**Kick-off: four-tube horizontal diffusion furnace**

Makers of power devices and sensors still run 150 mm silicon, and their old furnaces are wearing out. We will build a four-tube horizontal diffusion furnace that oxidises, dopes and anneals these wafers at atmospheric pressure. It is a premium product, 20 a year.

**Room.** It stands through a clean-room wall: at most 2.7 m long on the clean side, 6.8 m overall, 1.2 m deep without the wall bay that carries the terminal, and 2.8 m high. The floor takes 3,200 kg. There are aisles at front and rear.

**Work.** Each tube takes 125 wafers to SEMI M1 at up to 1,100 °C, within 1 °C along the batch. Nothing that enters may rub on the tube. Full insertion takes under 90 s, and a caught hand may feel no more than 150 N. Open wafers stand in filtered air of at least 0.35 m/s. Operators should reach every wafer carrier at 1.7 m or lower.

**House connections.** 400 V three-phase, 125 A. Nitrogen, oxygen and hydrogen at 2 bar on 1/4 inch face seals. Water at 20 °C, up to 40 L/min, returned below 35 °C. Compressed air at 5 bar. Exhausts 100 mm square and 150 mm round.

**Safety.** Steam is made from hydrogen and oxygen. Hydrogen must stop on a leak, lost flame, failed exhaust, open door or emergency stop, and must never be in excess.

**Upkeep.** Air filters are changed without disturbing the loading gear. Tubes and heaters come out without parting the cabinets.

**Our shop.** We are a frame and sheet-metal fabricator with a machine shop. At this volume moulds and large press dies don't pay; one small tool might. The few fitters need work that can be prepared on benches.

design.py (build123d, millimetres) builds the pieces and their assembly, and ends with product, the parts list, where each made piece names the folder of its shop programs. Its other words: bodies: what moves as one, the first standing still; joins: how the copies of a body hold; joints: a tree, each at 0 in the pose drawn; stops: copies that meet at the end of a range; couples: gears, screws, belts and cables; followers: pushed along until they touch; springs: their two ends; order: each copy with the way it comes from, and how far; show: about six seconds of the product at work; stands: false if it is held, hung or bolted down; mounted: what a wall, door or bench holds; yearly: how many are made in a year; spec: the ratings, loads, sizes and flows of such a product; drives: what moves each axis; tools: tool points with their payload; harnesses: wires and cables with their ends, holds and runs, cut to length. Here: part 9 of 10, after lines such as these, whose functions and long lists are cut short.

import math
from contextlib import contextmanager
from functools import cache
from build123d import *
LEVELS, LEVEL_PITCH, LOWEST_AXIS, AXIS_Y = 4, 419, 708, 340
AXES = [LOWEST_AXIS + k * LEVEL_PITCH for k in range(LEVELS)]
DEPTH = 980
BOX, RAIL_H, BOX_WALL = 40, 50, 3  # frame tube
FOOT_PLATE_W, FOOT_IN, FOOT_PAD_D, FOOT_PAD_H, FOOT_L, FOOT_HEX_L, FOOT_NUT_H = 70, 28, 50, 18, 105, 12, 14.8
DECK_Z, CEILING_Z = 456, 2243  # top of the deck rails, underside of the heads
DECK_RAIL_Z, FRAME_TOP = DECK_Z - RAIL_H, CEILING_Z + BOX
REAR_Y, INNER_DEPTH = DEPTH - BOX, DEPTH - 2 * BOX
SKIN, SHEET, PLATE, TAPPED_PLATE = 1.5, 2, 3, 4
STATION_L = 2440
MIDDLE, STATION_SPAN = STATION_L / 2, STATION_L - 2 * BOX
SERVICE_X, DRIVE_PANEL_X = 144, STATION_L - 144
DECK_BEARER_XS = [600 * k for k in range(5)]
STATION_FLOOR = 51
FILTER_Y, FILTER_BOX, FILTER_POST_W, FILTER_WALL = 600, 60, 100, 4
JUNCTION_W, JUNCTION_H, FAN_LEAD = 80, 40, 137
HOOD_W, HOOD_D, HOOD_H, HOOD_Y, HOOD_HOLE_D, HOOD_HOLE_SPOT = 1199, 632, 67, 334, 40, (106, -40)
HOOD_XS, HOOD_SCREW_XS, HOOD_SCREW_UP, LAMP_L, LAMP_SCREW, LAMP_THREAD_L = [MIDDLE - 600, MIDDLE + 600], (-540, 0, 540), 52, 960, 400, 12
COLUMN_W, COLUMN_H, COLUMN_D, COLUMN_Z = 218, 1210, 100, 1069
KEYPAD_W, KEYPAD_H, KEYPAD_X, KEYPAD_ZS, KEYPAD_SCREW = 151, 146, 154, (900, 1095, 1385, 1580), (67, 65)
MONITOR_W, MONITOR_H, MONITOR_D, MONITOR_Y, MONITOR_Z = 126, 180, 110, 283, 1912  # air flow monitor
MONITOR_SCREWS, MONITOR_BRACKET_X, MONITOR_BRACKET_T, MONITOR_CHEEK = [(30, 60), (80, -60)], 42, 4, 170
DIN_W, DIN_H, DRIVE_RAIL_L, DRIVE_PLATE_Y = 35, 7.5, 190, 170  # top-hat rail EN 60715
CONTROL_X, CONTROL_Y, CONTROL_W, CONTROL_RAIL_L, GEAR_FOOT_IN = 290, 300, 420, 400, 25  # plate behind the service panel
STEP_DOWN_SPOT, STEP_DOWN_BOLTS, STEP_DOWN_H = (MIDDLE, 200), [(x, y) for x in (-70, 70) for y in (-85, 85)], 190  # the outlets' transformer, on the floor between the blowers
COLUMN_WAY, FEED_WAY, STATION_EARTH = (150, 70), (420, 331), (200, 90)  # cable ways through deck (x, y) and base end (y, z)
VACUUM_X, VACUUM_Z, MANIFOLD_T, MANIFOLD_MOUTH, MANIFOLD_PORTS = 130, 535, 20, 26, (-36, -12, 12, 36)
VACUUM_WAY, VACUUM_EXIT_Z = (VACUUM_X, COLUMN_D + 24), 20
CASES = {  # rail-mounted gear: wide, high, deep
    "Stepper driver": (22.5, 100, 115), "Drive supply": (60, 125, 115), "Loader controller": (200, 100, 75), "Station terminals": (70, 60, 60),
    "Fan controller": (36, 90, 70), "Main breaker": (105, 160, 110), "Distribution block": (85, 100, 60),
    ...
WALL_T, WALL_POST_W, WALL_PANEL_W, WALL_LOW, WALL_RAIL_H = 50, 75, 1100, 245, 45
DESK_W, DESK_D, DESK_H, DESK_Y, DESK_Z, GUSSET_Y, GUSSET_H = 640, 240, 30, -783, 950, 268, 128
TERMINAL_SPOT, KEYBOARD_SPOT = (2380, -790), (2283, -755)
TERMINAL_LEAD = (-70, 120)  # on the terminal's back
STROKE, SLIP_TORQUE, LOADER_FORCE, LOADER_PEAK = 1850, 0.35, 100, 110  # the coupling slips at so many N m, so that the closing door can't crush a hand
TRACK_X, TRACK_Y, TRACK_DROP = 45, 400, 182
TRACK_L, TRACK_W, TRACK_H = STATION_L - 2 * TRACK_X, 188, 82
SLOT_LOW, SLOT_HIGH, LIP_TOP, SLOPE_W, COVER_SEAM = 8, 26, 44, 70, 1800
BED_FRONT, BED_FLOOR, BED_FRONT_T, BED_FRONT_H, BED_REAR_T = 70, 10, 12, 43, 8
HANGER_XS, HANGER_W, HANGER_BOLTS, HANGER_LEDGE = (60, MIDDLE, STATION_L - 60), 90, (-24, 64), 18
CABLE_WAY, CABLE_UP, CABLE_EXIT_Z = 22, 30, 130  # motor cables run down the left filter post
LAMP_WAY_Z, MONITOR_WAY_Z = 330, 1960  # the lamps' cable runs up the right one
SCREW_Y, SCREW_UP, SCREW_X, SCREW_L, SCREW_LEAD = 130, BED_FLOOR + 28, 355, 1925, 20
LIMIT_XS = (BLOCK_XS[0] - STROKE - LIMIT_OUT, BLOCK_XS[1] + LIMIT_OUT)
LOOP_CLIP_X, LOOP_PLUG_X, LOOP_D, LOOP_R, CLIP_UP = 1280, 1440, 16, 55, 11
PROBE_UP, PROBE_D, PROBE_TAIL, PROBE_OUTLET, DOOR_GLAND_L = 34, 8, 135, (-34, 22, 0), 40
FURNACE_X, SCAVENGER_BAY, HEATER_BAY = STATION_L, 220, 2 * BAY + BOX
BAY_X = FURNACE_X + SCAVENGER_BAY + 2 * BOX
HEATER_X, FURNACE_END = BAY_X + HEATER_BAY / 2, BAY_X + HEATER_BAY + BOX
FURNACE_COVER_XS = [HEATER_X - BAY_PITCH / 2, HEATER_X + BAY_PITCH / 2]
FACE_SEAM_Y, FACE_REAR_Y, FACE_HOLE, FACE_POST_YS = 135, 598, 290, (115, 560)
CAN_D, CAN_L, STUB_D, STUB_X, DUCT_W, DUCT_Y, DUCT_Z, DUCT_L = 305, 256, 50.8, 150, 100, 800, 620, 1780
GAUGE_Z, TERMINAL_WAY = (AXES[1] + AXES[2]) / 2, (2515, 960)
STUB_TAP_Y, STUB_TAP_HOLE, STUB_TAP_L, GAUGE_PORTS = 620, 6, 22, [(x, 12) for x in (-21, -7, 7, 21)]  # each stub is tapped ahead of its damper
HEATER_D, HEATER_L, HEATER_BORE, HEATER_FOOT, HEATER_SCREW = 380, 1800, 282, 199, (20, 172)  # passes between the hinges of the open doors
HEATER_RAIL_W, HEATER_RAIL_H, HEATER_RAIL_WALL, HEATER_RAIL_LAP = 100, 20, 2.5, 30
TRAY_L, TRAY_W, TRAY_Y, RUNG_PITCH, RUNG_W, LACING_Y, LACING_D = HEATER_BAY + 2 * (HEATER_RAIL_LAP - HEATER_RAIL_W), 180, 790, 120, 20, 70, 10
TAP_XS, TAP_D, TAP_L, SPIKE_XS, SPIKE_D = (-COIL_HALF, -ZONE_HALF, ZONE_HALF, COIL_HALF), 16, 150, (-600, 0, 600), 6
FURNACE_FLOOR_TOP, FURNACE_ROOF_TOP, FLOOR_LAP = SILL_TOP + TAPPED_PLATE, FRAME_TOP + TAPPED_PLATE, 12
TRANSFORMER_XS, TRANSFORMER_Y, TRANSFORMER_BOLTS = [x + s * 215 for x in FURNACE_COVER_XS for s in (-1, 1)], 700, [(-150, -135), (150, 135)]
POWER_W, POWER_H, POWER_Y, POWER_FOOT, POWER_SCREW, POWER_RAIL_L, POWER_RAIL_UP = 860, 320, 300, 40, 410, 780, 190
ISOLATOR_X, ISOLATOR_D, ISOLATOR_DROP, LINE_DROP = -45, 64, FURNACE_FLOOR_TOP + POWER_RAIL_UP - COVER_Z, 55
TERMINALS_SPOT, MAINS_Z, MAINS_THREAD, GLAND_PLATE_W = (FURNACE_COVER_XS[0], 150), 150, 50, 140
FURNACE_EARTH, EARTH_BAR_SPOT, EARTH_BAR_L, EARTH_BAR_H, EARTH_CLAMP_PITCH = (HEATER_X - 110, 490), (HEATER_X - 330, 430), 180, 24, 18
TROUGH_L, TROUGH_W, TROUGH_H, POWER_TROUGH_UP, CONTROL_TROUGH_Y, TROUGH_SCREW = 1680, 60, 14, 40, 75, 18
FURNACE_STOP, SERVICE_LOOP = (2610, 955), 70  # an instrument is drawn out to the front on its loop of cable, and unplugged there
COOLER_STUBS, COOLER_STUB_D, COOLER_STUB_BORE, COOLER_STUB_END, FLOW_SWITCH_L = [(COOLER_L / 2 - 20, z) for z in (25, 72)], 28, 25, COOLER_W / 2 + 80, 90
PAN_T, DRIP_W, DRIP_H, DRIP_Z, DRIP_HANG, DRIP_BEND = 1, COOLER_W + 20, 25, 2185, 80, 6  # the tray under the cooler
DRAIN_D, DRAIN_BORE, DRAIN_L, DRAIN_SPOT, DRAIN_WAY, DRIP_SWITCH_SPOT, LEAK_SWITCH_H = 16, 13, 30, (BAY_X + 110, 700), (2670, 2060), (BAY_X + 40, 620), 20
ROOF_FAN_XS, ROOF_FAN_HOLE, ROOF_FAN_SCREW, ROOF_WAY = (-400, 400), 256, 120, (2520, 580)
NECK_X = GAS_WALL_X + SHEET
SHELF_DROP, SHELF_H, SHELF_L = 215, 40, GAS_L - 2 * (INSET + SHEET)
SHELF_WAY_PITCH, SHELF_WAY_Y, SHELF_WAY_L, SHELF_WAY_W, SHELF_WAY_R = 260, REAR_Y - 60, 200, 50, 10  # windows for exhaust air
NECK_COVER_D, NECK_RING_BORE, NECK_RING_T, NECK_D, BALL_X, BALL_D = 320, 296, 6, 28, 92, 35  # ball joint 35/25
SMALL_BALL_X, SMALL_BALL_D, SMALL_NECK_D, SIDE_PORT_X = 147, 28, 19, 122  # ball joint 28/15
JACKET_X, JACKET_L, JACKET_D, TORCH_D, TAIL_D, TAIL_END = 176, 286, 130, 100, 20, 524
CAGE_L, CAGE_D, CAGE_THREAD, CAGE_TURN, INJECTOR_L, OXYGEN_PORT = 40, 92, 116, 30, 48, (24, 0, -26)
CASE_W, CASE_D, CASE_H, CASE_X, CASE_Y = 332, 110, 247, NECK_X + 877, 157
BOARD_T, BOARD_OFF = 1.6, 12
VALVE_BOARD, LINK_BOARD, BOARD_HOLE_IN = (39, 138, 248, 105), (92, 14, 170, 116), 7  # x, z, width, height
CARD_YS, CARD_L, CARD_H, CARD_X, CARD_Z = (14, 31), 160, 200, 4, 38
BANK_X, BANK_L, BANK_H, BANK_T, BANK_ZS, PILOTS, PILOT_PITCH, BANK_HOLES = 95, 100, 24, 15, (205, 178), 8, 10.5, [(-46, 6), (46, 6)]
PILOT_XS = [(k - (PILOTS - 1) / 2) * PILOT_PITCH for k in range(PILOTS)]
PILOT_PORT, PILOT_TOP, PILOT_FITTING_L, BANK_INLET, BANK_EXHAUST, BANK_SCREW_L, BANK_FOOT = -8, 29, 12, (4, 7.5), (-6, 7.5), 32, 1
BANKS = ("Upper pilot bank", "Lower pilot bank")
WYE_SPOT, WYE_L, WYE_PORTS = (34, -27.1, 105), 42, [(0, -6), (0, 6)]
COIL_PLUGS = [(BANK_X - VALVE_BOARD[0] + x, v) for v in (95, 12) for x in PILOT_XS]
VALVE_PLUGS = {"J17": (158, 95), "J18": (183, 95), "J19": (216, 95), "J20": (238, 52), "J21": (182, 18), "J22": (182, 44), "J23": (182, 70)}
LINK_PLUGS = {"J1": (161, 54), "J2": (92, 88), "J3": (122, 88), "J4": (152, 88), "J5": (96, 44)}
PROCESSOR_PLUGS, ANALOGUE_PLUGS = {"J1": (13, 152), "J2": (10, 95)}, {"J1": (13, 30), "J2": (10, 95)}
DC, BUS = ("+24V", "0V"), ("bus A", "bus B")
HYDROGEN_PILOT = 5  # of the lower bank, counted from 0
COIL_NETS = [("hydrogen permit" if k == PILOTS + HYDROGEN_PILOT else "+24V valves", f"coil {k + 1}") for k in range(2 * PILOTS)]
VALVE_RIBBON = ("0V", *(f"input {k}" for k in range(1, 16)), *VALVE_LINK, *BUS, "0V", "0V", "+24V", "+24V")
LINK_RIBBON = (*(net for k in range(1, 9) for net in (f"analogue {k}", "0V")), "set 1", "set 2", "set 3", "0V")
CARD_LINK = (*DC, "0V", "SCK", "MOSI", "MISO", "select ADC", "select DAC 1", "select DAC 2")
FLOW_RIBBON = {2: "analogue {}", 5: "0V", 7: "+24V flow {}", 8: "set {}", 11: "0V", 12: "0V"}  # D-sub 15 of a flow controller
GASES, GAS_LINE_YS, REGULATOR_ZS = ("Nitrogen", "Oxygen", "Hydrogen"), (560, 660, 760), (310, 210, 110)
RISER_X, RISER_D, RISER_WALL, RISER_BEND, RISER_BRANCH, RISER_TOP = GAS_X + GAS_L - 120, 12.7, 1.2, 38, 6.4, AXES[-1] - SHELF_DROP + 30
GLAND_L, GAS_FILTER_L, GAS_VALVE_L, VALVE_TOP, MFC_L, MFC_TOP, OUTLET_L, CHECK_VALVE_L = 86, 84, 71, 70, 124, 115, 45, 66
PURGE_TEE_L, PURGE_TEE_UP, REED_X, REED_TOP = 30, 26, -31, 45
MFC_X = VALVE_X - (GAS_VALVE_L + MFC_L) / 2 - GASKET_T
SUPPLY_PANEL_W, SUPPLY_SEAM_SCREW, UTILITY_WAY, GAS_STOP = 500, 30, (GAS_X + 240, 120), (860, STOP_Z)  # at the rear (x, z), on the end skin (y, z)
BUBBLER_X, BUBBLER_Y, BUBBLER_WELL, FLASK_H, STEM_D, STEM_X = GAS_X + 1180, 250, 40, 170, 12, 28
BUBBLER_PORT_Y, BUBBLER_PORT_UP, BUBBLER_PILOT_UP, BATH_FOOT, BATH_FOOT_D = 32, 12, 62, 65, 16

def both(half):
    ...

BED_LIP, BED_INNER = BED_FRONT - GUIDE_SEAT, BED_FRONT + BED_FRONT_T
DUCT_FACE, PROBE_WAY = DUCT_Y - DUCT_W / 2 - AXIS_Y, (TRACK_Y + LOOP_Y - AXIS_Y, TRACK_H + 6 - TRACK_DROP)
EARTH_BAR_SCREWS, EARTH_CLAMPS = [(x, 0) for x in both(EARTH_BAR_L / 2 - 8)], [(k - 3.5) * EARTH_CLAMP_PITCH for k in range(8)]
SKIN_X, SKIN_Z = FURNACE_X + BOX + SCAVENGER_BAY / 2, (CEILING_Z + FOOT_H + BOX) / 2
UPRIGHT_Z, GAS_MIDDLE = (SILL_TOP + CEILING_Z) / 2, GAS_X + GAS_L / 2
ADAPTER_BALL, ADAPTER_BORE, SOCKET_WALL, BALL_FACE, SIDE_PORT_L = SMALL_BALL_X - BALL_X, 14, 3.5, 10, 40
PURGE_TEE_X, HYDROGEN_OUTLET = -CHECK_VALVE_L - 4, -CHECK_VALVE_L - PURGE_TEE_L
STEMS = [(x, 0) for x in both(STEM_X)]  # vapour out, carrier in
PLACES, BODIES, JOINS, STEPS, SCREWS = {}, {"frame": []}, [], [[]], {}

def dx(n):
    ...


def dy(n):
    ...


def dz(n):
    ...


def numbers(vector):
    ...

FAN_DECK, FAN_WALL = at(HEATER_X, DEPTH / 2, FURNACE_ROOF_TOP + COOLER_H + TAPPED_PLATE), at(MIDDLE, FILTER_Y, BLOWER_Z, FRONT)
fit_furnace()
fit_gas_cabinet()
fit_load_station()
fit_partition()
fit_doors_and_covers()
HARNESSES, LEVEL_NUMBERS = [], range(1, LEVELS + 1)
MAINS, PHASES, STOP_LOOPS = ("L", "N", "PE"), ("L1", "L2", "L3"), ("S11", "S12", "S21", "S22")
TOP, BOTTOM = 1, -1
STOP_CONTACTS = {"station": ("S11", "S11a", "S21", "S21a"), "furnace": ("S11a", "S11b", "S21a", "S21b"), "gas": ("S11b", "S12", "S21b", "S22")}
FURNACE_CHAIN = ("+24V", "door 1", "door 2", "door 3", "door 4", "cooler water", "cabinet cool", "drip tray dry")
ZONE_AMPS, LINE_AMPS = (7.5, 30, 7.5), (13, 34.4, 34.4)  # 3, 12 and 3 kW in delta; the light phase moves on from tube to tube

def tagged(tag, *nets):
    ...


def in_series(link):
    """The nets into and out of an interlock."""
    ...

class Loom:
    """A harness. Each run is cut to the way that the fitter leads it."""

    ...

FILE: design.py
def wire_column():
    loom, lane = Loom("Keypads", "Stop nut-3"), (COLUMN_WAY[0], COLUMN_D - 7)
    mounts = [loom.tape("Column back-1", (*lane, z - 100), dz(1)) for z in KEYPAD_ZS]
    foot, fork = loom.tape("Column back-1", (*lane, DECK_Z + 220), dz(1)), loom.hold((CONTROL_X - 90, 180, 385), dy(1))
    loom.run(*mounts[::-1], foot, (*COLUMN_WAY, DECK_Z + 20), (*COLUMN_WAY, DECK_Z - 20), fork, cover="spiral")
    for n, mount in enumerate(mounts, 1):
        plug = last = loom.terminal("Loader controller", 1, TOP, 48 * n - 120, by="pluggable 3.81 11", fitted_in_place=True, keyed="coding pins")
        loom.run(fork, plug)
        for piece, job in (("White key", "stop"), ("Green key", "load"), ("Blue key", "unload"), ("Alarm key", "alarm")):
            key = loom.end(piece, n, "solder", dz(-30), pitch=4)
            loom.run(mount, key, slack=40)
            loom.wire(last, key, "AWG24", 0.1, *DC)
            loom.wire(plug, key, "AWG24", 0.02, *tagged(f"{job} {n}", "key", "lamp"))
            last = key
        sounder = loom.end("Sounder", n, "solder", dz(-25), pitch=10)
        loom.run(mount, sounder, slack=22)
        loom.wire(plug, sounder, "AWG24", 0.02, f"sounder {n}")
        loom.wire(last, sounder, "AWG24", 0.02, "0V")
    stop, row = loom.stop(3), loom.terminal("Station terminals", 1, TOP, front=True, pitch=5)
    loom.run(mounts[1], stop, cover="sleeve")
    loom.run(fork, row)
    loom.wire(stop, row, "AWG20", 0.05, *STOP_CONTACTS["station"])


def pipe_wands():
    loom = Loom("Wand vacuum", "Earth jack-1")
    inlet, house = loom.end("Wand manifold", 1, "fitting", (0, -MANIFOLD_MOUTH, MANIFOLD_T / 2), dy(-1)), loom.open((VACUUM_X, DEPTH + 30, VACUUM_EXIT_Z), dy(-1))
    under = [loom.tape("Station floor-1", (VACUUM_X, y, STATION_FLOOR - TAPPED_PLATE - 4), dy(1)) for y in (300, 550, 800)]
    loom.run(inlet, (*VACUUM_WAY, DECK_Z), (VACUUM_X, VACUUM_WAY[1] - 10, STATION_FLOOR + 25), (VACUUM_X, VACUUM_WAY[1] + 15, VACUUM_EXIT_Z), (VACUUM_X, 200, VACUUM_EXIT_Z), *under, house)
    loom.hose(inlet, house, "black PU")


def wire_loaders():
    """Motor and sensor cables leave by the left hangers and run down the filter post."""
    loom, x, post_y, floor = Loom("Loaders", "@track 1"), HANGER_XS[0], FILTER_Y + FILTER_BOX - 20, STATION_FLOOR + 10
    forks = [loom.hold((x, post_y, z - TRACK_DROP - 90), dz(-1)) for z in AXES]
    foot, sensors = loom.tape("Station floor-1", (x, 470, floor), dy(1)), loom.tape("Station floor-1", (x, 290, floor - 3), dy(1))
    lane = [loom.tape("Station floor-1", (u, y, floor - 2), dx(1)) for u, y in ((300, 400), (900, 400), (1500, 400), (DRIVE_PANEL_X - 200, 110))]
    loom.run(*forks[::-1], (x, post_y, CABLE_EXIT_Z + 90), (x, FILTER_Y, CABLE_EXIT_Z), foot, *lane, bend=60, cover="ties")
    loom.run(foot, sensors, cover="ties")
    for n, (track, fork) in enumerate(zip(PLACES["Track bed"], forks), 1):
        hole_z, way, step = track.position.Z + CABLE_UP, track.position + (0, BED_INNER + 4, BED_FLOOR + 4), f"@track {n}"
        motor = loom.end("Loader motor", n, "JST VH 4", (0, CABLE_UP - SCREW_UP, -76), fitted_in_place=True, after=step)
        driver = loom.terminal("Stepper driver", n, BOTTOM, by="pluggable 3.81 4", fitted_in_place=True, keyed="coding pins")
        inputs = loom.terminal("Loader controller", 1, BOTTOM, 30 * n - 80, by="pluggable 3.81 4", fitted_in_place=True, keyed="coding pins")
        mouth = loom.hold((x, FILTER_Y - 20, hole_z), dy(1))
        mounts = [loom.tape(f"Track bed-{n}", way + dx(u), dx(1), after=step) for u in (*range(LIMIT_XS[1] - 90, 0, -STROKE // 5), 100)]
        loom.run(*mounts, mouth, (x, post_y - 8, hole_z - 30), fork)
        loom.run(motor, mouth)
        loom.run(lane[-1], driver, bend=40)
        loom.run(sensors, inputs)
        loom.cable(motor, driver, "0.5 screened", 2.8, *tagged(n, "A+", "A-", "B+", "B-"))
        for k, (limit, mount) in enumerate((("out", mounts[-1]), ("in", mounts[0])), 2 * n - 1):
            sensor = loom.end("Limit sensor", k, "lead", (-4, 0, 3.5), dx(-1), dy(1), after=step, fitted_in_place=True)  # threaded by its free end
            loom.run(sensor, mount, slack=6)
            loom.cable(sensor, inputs, "0.14", 0.02, *DC, f"limit {limit} {n}")
    monitor, inputs = loom.end("Flow monitor", 1, "ferrule", (x - MONITOR_BRACKET_X, MONITOR_D, MONITOR_WAY_Z - MONITOR_Z), dy(1)), loom.terminal("Loader controller", 1, BOTTOM, -80)
    loom.run(monitor, (x, FILTER_Y, MONITOR_WAY_Z), (x, post_y, MONITOR_WAY_Z - 40), forks[-1], slack=45)
    loom.run(sensors, inputs)
    loom.cable(monitor, inputs, "0.14", 0.13, *DC, "air flow")


def wire_stepper_drivers():
    loom = Loom("Stepper links", "Drive supply-1")
    supply, fork = loom.terminal("Drive supply", 1, TOP, -10, pitch=4), loom.hold((DRIVE_PANEL_X + 12, DRIVE_PLATE_Y - 63, 350), dx(1))
    loom.run(supply, fork, bend=20)
    for n in LEVEL_NUMBERS:
        driver = loom.terminal("Stepper driver", n, TOP, pitch=5)
        loom.run(fork, driver, bend=15)
        loom.wire(supply, driver, "0.75 mm2", 1.2, *tagged(n, "+48V", "0V"))
        if n < LEVELS:
            link = [loom.terminal("Stepper driver", n + k, TOP, 6 - 12 * k, front=True, pitch=3) for k in (0, 1)]
            loom.run(*link, bend=20, cover="twisted")
            loom.wire(*link, "AWG24", 0.01, *BUS)


def wire_fans(name, piece, box, amps):
    loom = Loom(name, f"{piece}-2")
    for k, side in enumerate((-1, 1), 1):
        motor, clamps = loom.end(piece, k, "lead", (-side * FAN_LEAD, -60, SHEET), dz(1)), loom.end("Junction box", box, "ferrule", (side * JUNCTION_W / 2, 0, JUNCTION_H / 2), dx(side), dy(1))
        loom.run(motor, clamps, bend=40)
        loom.cable(motor, clamps, "0.75", amps, f"L {name.lower()}", "N", "PE")


def wire_station_feed():
    """From the furnace through the base end, then along the deck bearers; the lamps' cable climbs the right filter post."""
    loom, post_x, post_y = Loom("Station feed", "Filter trim-1"), HANGER_XS[-1], FILTER_Y + FILTER_BOX / 2
    start, corner = (loom.tape("Furnace floor-1", (x, TERMINALS_SPOT[1] + 85, FURNACE_FLOOR_TOP + 9), dx(1)) for x in (TERMINALS_SPOT[0] - 160, BAY_X))
    lane = [loom.tape(f"Deck bearer-{k + 1}", (DECK_BEARER_XS[k] + BOX / 2, FEED_WAY[0], DECK_RAIL_Z - 12.5), dx(1)) for k in (3, 2, 1)]
    fork, gear = loom.hold((STATION_L - 150, *FEED_WAY), dx(1)), loom.tape("Control plate-1", (CONTROL_X + 190, CONTROL_Y - 12.5, 110), dx(1))
    loom.run(start, corner, (FURNACE_X + 70, *FEED_WAY), fork, *lane, (CONTROL_X + 270, 330, 260), gear, bend=60, cover="ties")
    mains, control, lamps = (loom.terminal("Station terminals", 1, BOTTOM, u, front, pitch=4) for u, front in ((26, False), (0, True), (-7, False)))
    speed, blowers = loom.terminal("Fan controller", 1, BOTTOM, pitch=5), loom.end("Junction box", 2, "ferrule", (0, JUNCTION_W / 2, JUNCTION_H / 2), dy(1))
    master, slave = loom.terminal("Loader controller", 1, BOTTOM, 66, pitch=4), loom.terminal("Stepper driver", 1, TOP, -6, front=True, pitch=3)
    supply = loom.terminal("Drive supply", 1, TOP, 20, pitch=5)
    feeds = [loom.deck("Control terminals", 10, u) for u in (-26, -10, 18)]
    for end in feeds:
        loom.run(start, end, bend=55)
    for end in (mains, control, lamps, speed, master):
        loom.run(gear, end, bend=45)
    for end in (supply, slave):
        loom.run(fork, (DRIVE_PANEL_X - 60, DRIVE_PLATE_Y + 30, 400), end, bend=40)
    loom.run(lane[1], blowers, bend=40)
    loom.cable(feeds[0], mains, "4", 12.8, *MAINS)
    primary, secondary = (loom.end("Outlet transformer", 1, "ferrule", (x, 20, STEP_DOWN_H - 12), dy(1), pitch=10) for x in both(35))
    row, breaker = loom.terminal("Station terminals", 1, BOTTOM, 9, pitch=4), loom.terminal("Outlet breaker", 1, BOTTOM, pitch=17.5)
    for hold, end in ((lane[1], primary), (lane[1], secondary), (gear, row), (gear, breaker)):
        loom.run(hold, end, bend=45)
    loom.cable(row, primary, "1.5", 8.1, "L lamps", "N", "PE")
    loom.cable(secondary, breaker, "4", 15, "L 120V", "N 120V")
    bond = [loom.end("Outlet transformer", 1, "ferrule", (x, -20, STEP_DOWN_H - 12), dy(-1)) for x in both(30)]  # earths the 120 V neutral
    loom.run(*bond)
    loom.wire(*bond, "2.5 mm2", 0, "PE>N 120V")
    loom.cable(feeds[1], supply, "1", 1.2, "L stop", "N", "PE")
    loom.cable(feeds[2], control, "0.5 screened", 1.2, *DC, *BUS, *STOP_CONTACTS["station"])
    loom.cable(speed, blowers, "1", 4.4, "L blowers", "N", "PE")
    loom.cable(master, slave, "0.25 screened", 0.01, *BUS)
    link = loom.terminal("Station terminals", 1, BOTTOM, -24, pitch=4), loom.terminal("Loader controller", 1, BOTTOM, 86, pitch=4)
    loom.run(*link, bend=20)
    loom.wire(*link, "0.5 mm2", 1.2, *DC, *BUS)
    inlet, outlet, last = (loom.end("Ceiling lamp", k, "spring", (side * LAMP_L / 2, 0, -20), dx(side), dy(1), pitch=8) for k, side in ((2, 1), (2, -1), (1, 1)))
    climb = [(post_x, post_y, z) for z in (*range(LAMP_WAY_Z + 40, CEILING_Z, 200), FRAME_TOP - 20)]
    loom.run(fork, (post_x, FILTER_Y - 40, LAMP_WAY_Z), *climb, (post_x, FILTER_Y - 30, FRAME_TOP + 30), (post_x, HOOD_Y, FRAME_TOP + 30), inlet)
    loom.run(outlet, loom.tape("Ceiling-1", (MIDDLE, FILTER_Y - 70, CEILING_Z + 4), dx(1)), last, slack=20)
    for a, b in ((lamps, inlet), (outlet, last)):
        loom.cable(a, b, "1", 0.3, "L lamps", "N", "PE")


def wire_door_probe(n, z):
    """The door thermocouple's lead runs along the head's arm, and in a black conduit, which stands as a long U on its side, to the track's socket."""
    loom = Loom(f"Door probe {n}")
    ends = (LEVELS + n, n)  # the loop's moving and fixed end
    head, foot = ((PLACES["Conduit clip"][k - 1] * Pos(dz(CLIP_UP))).position for k in ends)
    probe, plug = loom.end("Door probe", n, "lead", PROBE_OUTLET, dy(1)), loom.end("Probe socket", n, "pluggable 5.08 2", (-18, 0, CLIP_UP), dx(-1), dy(1))
    moving, fixed = (loom.hold(spot, dx(-1), by=f"Conduit clip-{k}") for spot, k in zip((head, foot), ends))
    loom.run(probe, head + (-20, -130, 5), head + (34, -60, 0), head + (34, -12, 0), moving, bend=20)
    loop = [numbers(foot + spot) for spot in ((0, 0, 2 * LOOP_R), (-LOOP_R, 0, LOOP_R))]
    loom.runs.append({"via": [moving, round(head.X - foot.X + math.pi * LOOP_R), *loop, fixed], "cover": "conduit 11"})
    loom.run(fixed, plug)
    loom.cable(probe, plug, "0.22 green flex thermocouple", 0.01, "TC+", "TC-")

# ---------------------------------------------------------------- wiring of the furnace


def wire_mains():
    loom, x, lane_z = Loom("Mains", "Control terminals-1"), FURNACE_COVER_XS[1] + ISOLATOR_X, FURNACE_FLOOR_TOP + POWER_TROUGH_UP - 4
    house, gland = loom.open((HEATER_X, DEPTH + 70, MAINS_Z), dy(-1), pitch=1), loom.hold((HEATER_X, DEPTH + 10, MAINS_Z), dy(1), by="Mains gland-1")
    line, load = loom.end("Main breaker", 1, "ferrule", (0, -LINE_DROP, 2), pitch=25), loom.terminal("Main breaker", 1, TOP, pitch=25)
    block, earth = loom.terminal("Distribution block", 1, TOP, pitch=20), loom.end("Earth stud", 1, "ring M8", dz(10), dx(1), dz(1))
    aisle = loom.tape("Furnace floor-1", (HEATER_X, TRANSFORMER_Y - 50, FURNACE_FLOOR_TOP + 18), dy(1))
    behind = loom.tape("Furnace floor-1", (x - 220, POWER_Y + 160, FURNACE_FLOOR_TOP + 17), dx(1))
    loom.run(house, gland, aisle, bend=90, cover="sleeve")
    loom.run(aisle, behind, line, bend=90, cover="ties")
    loom.run(aisle, earth, bend=45)
    loom.run(load, block, bend=50)
    for a, b in ((house, line), (load, block)):
        loom.wire(a, b, "50 mm2 silicone", 120, *PHASES)
        loom.wire(a, b, "25 mm2 silicone", 26, "N")
    loom.wire(house, earth, "25 mm2 silicone", 0, "PE")
    for side, breakers in ((-1, (("Tube breaker", 3), ("Tube breaker", 2), ("Control breaker", 1), ("Tube breaker", 1))), (1, (("Tube breaker", 4),))):
        outlets = loom.terminal("Distribution block", 1, BOTTOM, 20 * side, pitch=9)
        xs = [loom.ends[outlets]["at"][0] + 90 * side] + [PLACES[piece][n - 1].position.X - 80 * side for piece, n in breakers]
        ties = [loom.tape("Cable trough-1", (u, POWER_Y - (11 if u == xs[-1] else 14), lane_z), dx(1)) for u in xs]
        loom.run(outlets, (xs[0] - 80 * side, POWER_Y - 32, lane_z + 25), ties[0], cover="sleeve")
        loom.run(*ties, cover="ties")
        for (piece, n), tie, u in zip(breakers, ties[1:], xs[1:]):
            breaker = loom.terminal(piece, n, BOTTOM, pitch=17.5)
            loom.run(tie, (u + 65 * side, POWER_Y - 35, lane_z + 20), breaker)
            if piece == "Tube breaker":
                loom.tube_feed(outlets, breaker, n, PHASES, 16)
            else:
                loom.wire(outlets, breaker, "10 mm2 silicone", 26, "L1", "N")


def wire_earths():
    """From the earth bar to the main stud, the transformers, the power plates and the control terminals."""
    loom = Loom("Earths", "Control terminals-1")
    cores = [loom.end("Transformer", n, "ferrule", (0, -108, 45), dy(-1)) for n in LEVEL_NUMBERS]
    plates = [loom.end("Power plate", n, "spade 6.3", (x, PLATE, 100), dy(1)) for n, x in ((1, 100), (2, -310))]  # their tabs aren't drawn
    stud, row = loom.end("Earth stud", 1, "ring M8", dz(11), dx(-1), dz(1)), loom.deck("Control terminals", 24, 75)

    def floor(y, *xs):
        return [loom.tape("Furnace floor-1", (HEATER_X + x, y, FURNACE_FLOOR_TOP + 5), dx(1)) for x in xs]

    ways = [([cores[0]], 16), ([plates[0]], 6), ([cores[1]], 16), ([*floor(374, -80), (HEATER_X - 15, POWER_Y + 40, 80), (HEATER_X - 25, POWER_Y - 40, 90), *floor(175, -120, -260), row], 4),
            ([*floor(386, -100, 60), plates[1]], 6), ([*floor(401, -90, 200, 480), cores[3]], 16), ([*floor(418, -80, 90), (HEATER_X + 230, 450, 130), cores[2]], 16), ([stud], 25)]
    for x, (way, mm2) in zip(EARTH_CLAMPS, ways):
        clamp = loom.end("Earth bar", 1, "ferrule", (x, 0, EARTH_BAR_H), dz(1))
        loom.run(clamp, *way, bend=40)
        loom.wire(clamp, way[-1], f"{mm2} mm2 silicone", 0, "PE")


def wire_tube_power(n, z):
    """Breaker, contactor, thyristors, transformer; then up behind the ladders and along one to the heater's taps."""
    loom, ladder = Loom(f"Tube power {n}", f"@tube {LEVELS}"), f"Cable ladder-{n}"
    for stage, (first, second, side) in enumerate((("Tube breaker", "Contactor", TOP), ("Contactor", "Thyristor unit", BOTTOM)), 1):
        link = [loom.terminal(piece, n, side, pitch=17.5) for piece in (first, second)]
        loom.run(*link, bend=35)
        loom.tube_feed(*link, n, tagged(f"{n}/{stage}", *PHASES))
    thyristors, primary = loom.terminal("Thyristor unit", n, TOP, pitch=16), loom.end("Transformer", n, "ferrule", (0, -20, 310), dy(-1), pitch=17.5)
    loom.run(thyristors, (PLACES["Thyristor unit"][n - 1].position.X, POWER_Y, DECK_RAIL_Z + 10), primary, bend=45, cover="ties")
    for zone, amps in enumerate(ZONE_AMPS, 1):
        loom.wire(thyristors, primary, "10 mm2 silicone", amps, f"zone {n}/{zone} out", f"zone {n}/{zone} back")
    loom.wire(thyristors, primary, "10 mm2 silicone", 0, "PE")
    riser, top = (HEATER_X + RUNG_PITCH * (2 * n - 5), TRAY_Y + TRAY_W / 2 + 13), z - HEATER_FOOT
    secondary, fork = loom.end("Transformer", n, "ferrule", (0, 20, 310), dy(1), pitch=25), loom.hold((*riser, top + 50), dz(1))
    ties = [loom.tape(f"Cable ladder-{k}", (*riser, axis - HEATER_FOOT - HEATER_RAIL_H / 2), dz(1)) for k, axis in enumerate(AXES[:n], 1)]
    loom.run(secondary, ties[0], bend=60, cover="ties")
    loom.run(*ties, fork, cover="ties")
    for way in (-1, 1):
        tie = loom.hold((HEATER_X + way * 5 * RUNG_PITCH, TRAY_Y - 40, top + 9), dy(1), tie=ladder)
        loom.run(fork, (HEATER_X + way * 4.5 * RUNG_PITCH, TRAY_Y + 60, top + 40), tie, bend=50, cover="ties")
        for k in (k for k, x in enumerate(TAP_XS, 1) if x * way > 0):
            lug = loom.end("Heater tap", 4 * (n - 1) + k, "ring M8", dy(TAP_L), dz(-1), dy(1))
            loom.run(tie, lug, bend=50)
            loom.wire(secondary, lug, "35 mm2 silicone", 100, f"tap {n}/{k}")
    shell = loom.end("Heater shell", n, "weld", (5 * RUNG_PITCH, 0.4 * HEATER_D, -0.3 * HEATER_D), (0, 0.8, -0.6))  # its stud and lug aren't drawn
    loom.run(tie, shell, bend=50)
    loom.wire(secondary, shell, "16 mm2 silicone", 0, "PE")


def wire_thermocouples(n, z):
    """Of each spike one junction goes to its zone controller, the other to the tube's limit controller."""
    loom, bar_z = Loom(f"Thermocouples {n}", f"@tube {LEVELS}"), z - HEATER_FOOT - (HEATER_RAIL_H - LACING_D) / 2 + 5
    ties = [loom.hold((HEATER_X + x - 150, LACING_Y, bar_z), dx(1), tie=f"Lacing bar-{n}") for x in SPIKE_XS]
    fork = loom.hold((SKIN_X + 60, 140, z - 130), dz(1))
    loom.run(*ties[::-1], (BAY_X, LACING_Y + 20, bar_z + 15), fork)
    limit = loom.instrument("Limit controller", n, (0, 12), 6)
    loom.run(fork, (SKIN_X + 50, 165, z + 30), limit, bend=35, slack=SERVICE_LOOP / 2, cover="ties")
    for zone, tie in enumerate(ties, 1):
        spike, clamps = loom.end("Spike thermocouple", 3 * (n - 1) + zone, "lead", dz(40), dz(1)), loom.instrument("Zone controller", 3 * (n - 1) + zone, (10, -35), 2)
        loom.run(spike, tie)
        loom.run(fork, clamps, slack=SERVICE_LOOP)
        loom.cable(spike, clamps, "0.22 orange PTFE thermocouple", 0.01, *tagged(f"{n}/{zone}", "TC+", "TC-"))
        loom.cable(spike, limit, "0.22 orange PTFE thermocouple", 0.01, *tagged(f"limit {n}/{zone}", "TC+", "TC-"))


def wire_probe_extension(n, z):
    """From the track's socket to the controller of the load-end zone, in which the probe's tip lies."""
    loom, step, cover_z = Loom(f"Probe extension {n}", f"@tube {LEVELS}"), f"Short track cover-{n}", z - TRACK_DROP + TRACK_H
    jack = loom.end("Probe socket", n, "screw", (18, 0, CLIP_UP), dx(1), dy(1), pitch=8, after=step)
    clamps = loom.instrument("Zone controller", 3 * n - 2, (-10, -35), 2)
    mounts = [loom.tape(f"{piece}-{n}", (TRACK_X + x, TRACK_Y + SLOPE_W + 14, cover_z + 2.5), dx(1), after=step)
              for piece, x in (("Long track cover", 1660), ("Short track cover", 1920), ("Short track cover", 2180))]
    loom.run(jack, *mounts)
    loom.run(mounts[-1], *[(FURNACE_X + x, AXIS_Y + PROBE_WAY[0], z + PROBE_WAY[1]) for x in both(30)], (SKIN_X - 60, AXIS_Y, z - 190), (SKIN_X - 60, 170, z - 110), clamps, slack=SERVICE_LOOP)
    loom.cable(jack, clamps, "0.22 green thermocouple", 0.01, "TC+", "TC-")


def wire_zone_control():
    """Supply, bus and firing signals of the zone controllers; the limit controller's contact feeds the contactor's coil."""
    loom, lane = Loom("Zone control", f"@tube {LEVELS}"), (FURNACE_X + BOX + 8, FACE_POST_YS[0] + BOX / 2)
    mounts = [loom.tape("Upright-1", (lane[0] - 1.3 * k, lane[1], z - 120), dz(1)) for k, z in enumerate(AXES)]
    entry, fork = (loom.tape("Cable trough-2", (x, CONTROL_TROUGH_Y - 10, FURNACE_FLOOR_TOP + 10), dx(1)) for x in (BAY_X + 170, TERMINALS_SPOT[0] - 220))
    loom.run(*mounts[::-1], loom.tape("Upright-1", (*lane, 260), dz(1)), (BAY_X + FOOT_IN, 115, 110), entry, fork, bend=80, cover="ties")
    for n, mount in enumerate(mounts, 1):
        clamps, row = loom.instrument("Zone controller", 3 * n - 1, (0, -16), 8), loom.deck("Control terminals", -10, 32 * n - 89)
        loom.run(mount, clamps, bend=70, slack=SERVICE_LOOP / 2)
        loom.run(fork, row, bend=70)
        loom.cable(row, clamps, "0.34 screened", 0.8, *DC, *BUS, *(f"fire {n}/{zone}" for zone in (1, 2, 3)), f"heat on {n}")
        for side in (-1, 1):
            link = [loom.instrument("Zone controller", 3 * n - 1 + k * side, (0, 11 + 9 * side), 5) for k in (0, 1)]
            loom.run(*link, slack=SERVICE_LOOP)
            loom.wire(*link, "AWG22", 0.3, *DC, *BUS, f"fire {n}/{2 + side}")
        link = [loom.instrument(piece, k, (0, v), 3) for piece, k, v in (("Zone controller", 3 * n - 1, 38), ("Limit controller", n, -12))]
        loom.run(*link, slack=SERVICE_LOOP)
        loom.wire(*link, "AWG22", 0.4, *DC, f"heat on {n}")
    gauge, row = loom.end("Exhaust gauge", 1, "screw", (-20, -20, -50), pitch=6), loom.deck("Control terminals", -10, -80)
    loom.run(gauge, mounts[1], bend=40, slack=SERVICE_LOOP / 2)
    loom.run(fork, row, bend=40)
    loom.cable(row, gauge, "0.25", 0.05, "0V", *in_series("scavenger exhaust"))
    stop, row = loom.stop(1), loom.deck("Control terminals", 10, -52)
    loom.run(stop, (FURNACE_X + 70, 90, AXES[0] + 130), mounts[0], bend=40)
    loom.run(fork, row, bend=50)
    loom.cable(row, stop, "0.5", 0.05, *STOP_CONTACTS["furnace"])


def wire_power_control():
    """Firing signals, contactor coils and door sensors along the floor trough; supply and safety relay to the terminals below them."""
    loom, users = Loom("Power control", "Control terminals-1"), []
    for n in LEVEL_NUMBERS:
        users.append((loom.terminal("Thyristor unit", n, BOTTOM, front=True, pitch=5), "0.34", 0.02, ["0V", *(f"fire {n}/{zone}" for zone in (1, 2, 3))]))
        users.append((loom.terminal("Contactor", n, BOTTOM, front=True, pitch=10), "0.5", 0.3, ["0V stop", f"heat on {n}"]))
        users.append((loom.end("Door sensor", n, "lead", dz(0)), "0.14", 0.02, [*DC, *in_series(f"door {n}")]))
    ties = {x: loom.tape("Cable trough-2", (x, CONTROL_TROUGH_Y + 10, FURNACE_FLOOR_TOP + 8), dx(1)) for x in (HEATER_X + 250 * k - 50 for k in range(-1, 3))}
    loom.run(*ties.values(), cover="ties")
    for k, (end, size, amps, nets) in enumerate(sorted(users, key=lambda user: loom.ends[user[0]]["at"])):
        row, (x, y, _) = loom.deck("Control terminals", -24, 14.5 * k - 80), loom.ends[end]["at"]
        passed = [tie for u, tie in ties.items() if u < x - 60]
        aisle = [loom.tape("Furnace floor-1", (HEATER_X + (x - HEATER_X) / 4, v, FURNACE_FLOOR_TOP + 2), dy(1)) for v in (POWER_Y - 90, TRANSFORMER_Y - 150, REAR_Y - 60) if y > AXIS_Y]
        if passed:
            loom.run(row, passed[0], bend=35)
        loom.run((passed or [row])[-1], *aisle, end, bend=35)
        loom.cable(row, end, size, amps, *nets)
    for piece, u, size, amps, nets in (("Control supply", -62, "2.5 mm2", 12, (*MAINS, *DC)), ("Control breaker", 40, "6 mm2", 26, MAINS[:2]),
                                       ("Safety relay", -4, "0.75 mm2", 3, (*DC, *STOP_LOOPS, FURNACE_CHAIN[-1], "0V stop", "+24V stop")),
                                       ("Control contactor", 58, "2.5 mm2", 9.6, ("L", "L stop", "+24V", "0V stop"))):
        link = loom.terminal(piece, 1, BOTTOM, front=True, pitch=min(6, CASES[piece][0] // len(nets))), loom.deck("Control terminals", 24, u)
        loom.run(*link)
        loom.wire(*link, size, amps, *nets)


def wire_roof_feed():
    loom, deck_z, lane = Loom("Roof fan feed", f"@tube {LEVELS}"), FAN_DECK.position.Z + 5.5, (FURNACE_X + BOX + 5.5, ROOF_WAY[1])
    box, row = loom.end("Junction box", 1, "ferrule", (0, JUNCTION_W / 2, JUNCTION_H / 2), dy(1)), loom.deck("Control terminals", 24, -42)
    above = [loom.tape("Fan deck-1", (HEATER_X - x, 680, deck_z), dx(1)) for x in (200, 740)] + [(BAY_X + 70, 640, deck_z - 40), (BAY_X - 20, 590, FRAME_TOP + 30), loom.tape("Furnace roof-1", (BAY_X - 100, ROOF_WAY[1], FURNACE_ROOF_TOP + 5.5), dx(1))]
    down = [loom.tape("Upright-2", (*lane, z), dz(1)) for z in range(2150, 300, -450)]
    floor = [loom.tape("Furnace floor-1", (x, TERMINALS_SPOT[1] + 50, FURNACE_FLOOR_TOP + 5.5), dx(1)) for x in (BAY_X, TERMINALS_SPOT[0] - 130)]
    loom.run(box, *above, (ROOF_WAY[0] + 30, ROOF_WAY[1], FRAME_TOP + 45), (*ROOF_WAY, FRAME_TOP), *down, *floor, row, bend=40, cover="ties")
    loom.cable(row, box, "1", 1.2, "L roof fans", "N", "PE")
    switch, row = loom.end("Flow switch", 1, "lead", (0, 25, 60), dz(1)), loom.deck("Control terminals", 10, -70)
    loom.run(switch, *[loom.tape("Fan deck-1", (HEATER_X + x, 715, deck_z - 3), dx(1)) for x in (620, 200)], above[0], bend=40)
    loom.run(floor[-1], row, bend=40)
    loom.cable(row, switch, "0.25", 0.02, *in_series("cooler water"))
    leak, row = loom.end("Leak switch", 1, "lead", dz(LEAK_SWITCH_H), dz(1)), loom.deck("Control terminals", 10, -80)
    rim = DEPTH / 2 + DRIP_W / 2
    loom.run(leak, (BAY_X + 30, rim, DRIP_Z + 45), (BAY_X - 10, rim + 25, DRIP_Z + 30), (BAY_X - 70, rim - 40, DRIP_Z + 30), down[0], bend=30)
    loom.run(floor[-1], row, bend=40)
    loom.cable(row, leak, "0.25 silicone", 0.02, *in_series("drip tray dry"))
    thermostat, row = loom.end("Cabinet thermostat", 1, "lead", (-10, 0, 20), dx(-1), dy(1)), loom.deck("Control terminals", 10, -38)
    loom.run(thermostat, (BAY_X + 50, rim + 40, DRIP_Z + 45), (BAY_X - 30, rim + 40, DRIP_Z + 35), (BAY_X - 85, rim - 35, DRIP_Z + 40), down[0], bend=30)
    loom.run(floor[-1], row, bend=40)
    loom.cable(row, thermostat, "0.25 silicone", 0.02, *in_series("cabinet cool"))


def pipe_cooler():
    """Water from the house enters the lower stub and returns through the flow switch; the drip tray drains to the house."""
    loom, (x, z) = Loom("Cooler water", "Flow switch-1"), COOLER_STUBS[0]
    for end in (loom.end("Air cooler", 1, "fitting", (x, COOLER_STUB_END, z), dy(1)), loom.end("Flow switch", 1, "fitting", dy(FLOW_SWITCH_L), dy(1))):
        house = loom.open((HEATER_X + x, DEPTH, loom.ends[end]["at"][2]), dy(-1))
        loom.run(end, house)
        loom.hose(end, house, "black EPDM", 36, COOLER_STUB_D)
    drain, house = loom.end("Drain stub", 1, "fitting", (0, -DRAIN_BORE / 3, DRAIN_L), dz(1)), loom.open((DRAIN_WAY[0], DEPTH + 1, DRAIN_WAY[1]), dy(-1))
    loom.run(drain, house, bend=90)
    loom.hose(drain, house, "black EPDM", 22, DRAIN_D)


def wire_terminal():
    loom, (u, v) = Loom("Terminal", "Keyboard-1"), TERMINAL_LEAD
    screen, row = loom.end("Terminal", 1, "lead", (u, v, -30)), loom.deck("Control terminals", -10, 64)
    wall, post = loom.tape("Wall panel-1", (STATION_L + WALL_T + 4, -400, TERMINAL_WAY[1]), dy(1)), loom.tape("Upright-1", (FURNACE_X + BOX + 4, FACE_POST_YS[0] + 6, 330), dz(1))
    loom.run(screen, (STATION_L + WALL_T + 20, TERMINAL_SPOT[1] - u, DESK_Z + v), wall, (TERMINAL_WAY[0], -30, TERMINAL_WAY[1]), (TERMINAL_WAY[0], 30, TERMINAL_WAY[1]),
             (TERMINAL_WAY[0] - 30, 100, 860), post, (BAY_X - 90, CONTROL_TROUGH_Y, 150), (TERMINALS_SPOT[0] - 50, CONTROL_TROUGH_Y, 150), row, bend=40)
    loom.cable(row, screen, "0.5 screened", 1.1, *DC, *BUS)
    keyboard, port = loom.end("Keyboard", 1, "lead", (70, -200, 8), dx(1), dy(1)), loom.end("Terminal", 1, "USB-A", (175, 90, -15), dx(1), dy(1))
    loom.run(keyboard, port, bend=35)
    loom.cables.append({"kind": "USB cable", "d": 3.5, "from": keyboard, "to": port, "amps": 0.1})


def pipe_exhaust_gauge():
    """From each stub to the gap between the middle scavengers, and through it to the gauge."""
    loom = Loom("Exhaust gauge", "Exhaust gauge-1")
    for n, (z, (u, v), lane) in enumerate(zip(AXES, GAUGE_PORTS, (25, 0, 0, 25)), 1):
        tap, port = loom.end("Pressure tap", n, "fitting", dz(STUB_TAP_L), dz(1)), loom.end("Exhaust gauge", 1, "fitting", (u, v, -50))
        side, x = math.copysign(60, z - GAUGE_Z), SKIN_X + u
        climb = [(FURNACE_X + 65, STUB_TAP_Y + lane, h) for h in (z - side, GAUGE_Z + side)]
        loom.run(tap, *climb, (x, STUB_TAP_Y + lane - 60, GAUGE_Z + v), (x, AXIS_Y + CAN_D / 2, GAUGE_Z + v), port, bend=35)
        loom.hose(tap, port, "white PTFE", 6)


# ---------------------------------------------------------------- hoses of the gas cabinet
def pipe_pilot_air(n, z):
    """Six coloured tubes from the lower pilot bank to the purge, gas and bubbler valves; a white one from the Y to the upper bank."""
    loom, shelf, top = Loom(f"Pilot air {n}", f"Bubbler valves-{n}"), f"Gas shelf-{n}", z - SHELF_DROP
    near, far = loom.tape(shelf, (CASE_X - 80, CASE_Y + 90, top + 8), dy(1)), loom.tape(shelf, (CASE_X + 40, GAS_LINE_YS[0] - 90, top + 8), dx(1))
    loom.run(near, far, bend=50, cover="ties")
    valves = [(loom.end(piece, k, "fitting", dz(VALVE_TOP), dz(1)), lean) for piece, k, lean in
              (("Purge valve", n, (-35, 0)), *(("Gas valve", 3 * n - k, (0, -35)) for k in (2, 1, 0)))]
    valves += [(loom.end("Bubbler valves", n, "fitting", (x, 0, BUBBLER_PILOT_UP), dz(1)), (-20, 45)) for x in (STEM_X, 0)]
    for (port, colour), (valve, lean) in zip(((0, "green"), (3, "green"), (4, "yellow"), (HYDROGEN_PILOT, "red"), (6, "yellow"), (7, "green")), valves):
        pilot = loom.end("Lower pilot bank", n, "fitting", (-PILOT_XS[port], PILOT_PORT, PILOT_TOP + PILOT_FITTING_L), dz(1))
        loom.run(pilot, near, slack=10)
        loom.run(far, Vector(loom.ends[valve]["at"]) + (*lean, 60), valve)
        loom.hose(pilot, valve, f"{colour} PU", 3.2, 2)
    feed = loom.end("Air elbow", 2 * n - 1, "fitting", (-11, 0, -20)), loom.end("Air wye", n, "fitting", (*WYE_PORTS[0], 0), dz(1))
    loom.run(*feed)
    loom.hose(*feed, "white PU")


def pipe_process_gas(n, z):
    """Oxygen and hydrogen to the injector, purge nitrogen into the hydrogen line; metered nitrogen through or past the bubbler to the neck adapter."""
    loom, shelf, low, tail = Loom(f"Process gas {n}", f"Bubbler valves-{n}"), f"Gas shelf-{n}", z - SHELF_DROP + 4, NECK_X + TAIL_END
    nitrogen, oxygen = (loom.end(piece, n, "fitting", dx(-CHECK_VALVE_L), dx(-1), dy(1)) for piece in ("Check valve", "Oxygen switch"))
    hydrogen = loom.end("Purge check valve", n, "fitting", dx(HYDROGEN_OUTLET), dx(-1), dy(1))
    tee = loom.end("Purge check valve", n, "fitting", (PURGE_TEE_X, 0, PURGE_TEE_UP), dz(1))
    purge = loom.end("Purge valve", n, "fitting", dx(-OUTLET_L), dx(-1), dy(1))
    vapour, carrier = (loom.end("Bubbler valves", n, "fitting", (x, BUBBLER_PORT_Y, BUBBLER_PORT_UP), dy(1)) for x, _ in STEMS)
    mounts = [loom.tape(shelf, (NECK_X + x, AXIS_Y + y, low), dx(1)) for x, y in ((620, 130), (220, 130))]
    for way in ((oxygen, (tail + 70, AXIS_Y + 60, z - 150), loom.end("Injector", n, "fitting", OXYGEN_PORT)),
                (hydrogen, (CASE_X - 160, GAS_LINE_YS[1], z - 90), (tail + 130, AXIS_Y + 70, z - 10), loom.end("Injector", n, "fitting", dx(INJECTOR_L), dx(1), dy(1))),
                (purge, (RISER_X - 110, AXIS_Y + 30, low + 30), (MFC_X - 140, AXIS_Y + 130, low + 90), (MFC_X - 140, GAS_LINE_YS[1], low + 110), tee),
                (nitrogen, (CASE_X, GAS_LINE_YS[0] - 40, z - 110), (BUBBLER_X - 30, AXIS_Y + 70, z), carrier),
                (vapour, (BUBBLER_X - 100, AXIS_Y + 50, z - 10), (NECK_X + 760, AXIS_Y + 120, low + 25), *mounts[:2], (NECK_X + SIDE_PORT_X, AXIS_Y + 40, low + 40), loom.end("Neck adapter", n, "fitting", (SIDE_PORT_X - BALL_X, 0, -SIDE_PORT_L)))):
        loom.run(*way, bend=45)
        loom.hose(way[0], way[-1], "white PTFE")


def pipe_utilities():
    """Cooling water and pilot air rise from their manifolds through the shelves' rear windows. Behind the machine a loose tee, which isn't drawn, joins the red return to the cooler's."""
    loom, (x, y) = Loom("Water and air", f"Bubbler valves-{LEVELS}"), (GAS_MIDDLE - 2 * SHELF_WAY_PITCH, SHELF_WAY_Y)
    foot, forks = loom.hold((x, y, DECK_RAIL_Z), dz(1)), [loom.hold((x, y, z - SHELF_DROP), dz(1)) for z in AXES]
    mounts = [loom.tape(f"Gas shelf-{n}", (x, y - 220, z - SHELF_DROP + 7), dy(1)) for n, z in enumerate(AXES, 1)]
    loom.run(foot, *forks, cover="ties")
    for fork, mount in zip(forks, mounts):
        loom.run(fork, mount, bend=50)
    way_x, way_z = UTILITY_WAY
    house, inside = loom.open((way_x, DEPTH + 30, way_z), dy(-1), pitch=1), loom.hold((way_x, REAR_Y, way_z), dy(1))
    loom.run(house, inside, cover="ties")
    for k, (colour, *manifold) in enumerate((("blue", "Manifold", 1), ("red", "Return manifold", 1), ("white", "Manifold", 2)), 1):
        inlet = loom.end(*manifold, "fitting", (0, -MANIFOLD_MOUTH, MANIFOLD_T / 2), dy(-1))
        loom.run(inlet, inside, bend=50)
        loom.hose(inlet, house, f"{colour} PU")
        for n, (port, mount) in enumerate(zip(MANIFOLD_PORTS, mounts), 1):
            outlet = loom.end(*manifold, "fitting", (port, MANIFOLD_MOUTH, MANIFOLD_T / 2), dy(1))
            user = loom.end("Air wye", n, "fitting", dz(-WYE_L)) if k == 3 else loom.end("Water elbow", 2 * n + 1 - k, "fitting", (24, 0, 13), dx(1), dy(1))
            loom.run(outlet, foot, bend=40)
            over_jacket = [Vector(loom.ends[user]["at"]) + step for step in ((-70, 130, -40), (-60, 30, 0))]
            along_shelf = [(CASE_X - u, CASE_Y + v, AXES[n - 1] - SHELF_DROP + 16) for u, v in ((250, 380), (70, 100))]
            loom.run(mount, *([], over_jacket, along_shelf)[k - 1], user, bend=40)
            loom.hose(outlet, user, f"{colour} PU")


# ---------------------------------------------------------------- wiring of the tube controllers
def beside_case(n, *points):
    return [(PLACES["Controller case"][n - 1] * Pos(point)).position for point in points]


def wire_pilot_valves(n):
    loom = Loom(f"Valve leads {n}", f"Lower pilot bank-{n}")
    for k, (spot, nets) in enumerate(zip(COIL_PLUGS, COIL_NETS)):
        lower, place = divmod(k, PILOTS)
        plug = loom.socket("Valve board", n, f"J{k + 1}", spot, nets, keyed="numbered")
        coil = loom.end(BANKS[lower], n, "JST PH 2", (PILOT_XS[place] * (1 - 2 * lower), 3, PILOT_TOP + 8), dz(1), keyed="numbered")
        loom.run(plug, coil, bend=18)
        loom.wire(plug, coil, "AWG26", 0.05, *nets)


def wire_cards(n):
    """The ribbons leave by the case's far end and turn back to the boards outside."""
    loom, turn_x, outside = Loom(f"Card links {n}", f"Air wye-{n}"), CASE_W + 15, -BOARD_OFF - 14
    for card, plugs, y, board, ref, spot, nets in (("Processor card", PROCESSOR_PLUGS, CARD_YS[1] + 22, "Valve board", "J20", VALVE_PLUGS["J20"], VALVE_RIBBON),
                                                   ("Analogue card", ANALOGUE_PLUGS, CARD_YS[0] + 26, "Link board", "J1", LINK_PLUGS["J1"], LINK_RIBBON)):
        v = plugs["J1"][1]
        inner, outer = loom.socket(card, n, "J1", (-3, v), nets, high=9, ribbon=True), loom.socket(board, n, ref, spot, nets, dx(1), 14, True)
        loom.run(inner, *beside_case(n, *[(*corner, CARD_Z + v) for corner in ((CARD_X + CARD_L + 4, y), (turn_x, y), (turn_x, outside))]), outer, bend=8, dressed=True)
        loom.ribbon(inner, outer, len(nets), enumerate(nets, 1))
    link = [loom.socket(card, n, "J2", (-2, plugs["J2"][1]), CARD_LINK, dx(-1), 5) for card, plugs in (("Processor card", PROCESSOR_PLUGS), ("Analogue card", ANALOGUE_PLUGS))]
    loom.run(*link, bend=30)
    loom.wire(*link, "AWG26", 0.03, *dict.fromkeys(CARD_LINK))
    supply = loom.socket("Valve board", n, "J18", VALVE_PLUGS["J18"], DC, high=23), loom.socket("Link board", n, "J5", LINK_PLUGS["J5"], DC, high=23)
    loom.run(supply[0], *beside_case(n, (290, -60, 205), (290, -50, 80)), supply[1], bend=15)
    loom.wire(*supply, "AWG20", 0.5, *DC)


def wire_instruments(n):
    loom = Loom(f"Instruments {n}", f"Bubbler valves-{n}")
    for k in (1, 2, 3):
        u, v = LINK_PLUGS[f"J{k + 1}"]
        header = loom.socket("Link board", n, f"J{k + 1}", (u, v), (), dy(-1), 14, True, keyed="numbered")
        plug = loom.end("Flow controller", 3 * (n - 1) + k, "D-sub 15", dz(MFC_TOP), dz(1), keyed="numbered")
        sag, foot = beside_case(n, (LINK_BOARD[0] + u, -65, 55), (LINK_BOARD[0] + u, -150, 1))
        mount = loom.tape(f"Gas shelf-{n}", foot, dy(1), row=[1, 0, 0])
        loom.run(header, sag, mount, bend=15)
        loom.run(mount, plug, bend=90)
        loom.ribbon(header, plug, 15, [(pin, net.format(k)) for pin, net in FLOW_RIBBON.items()])
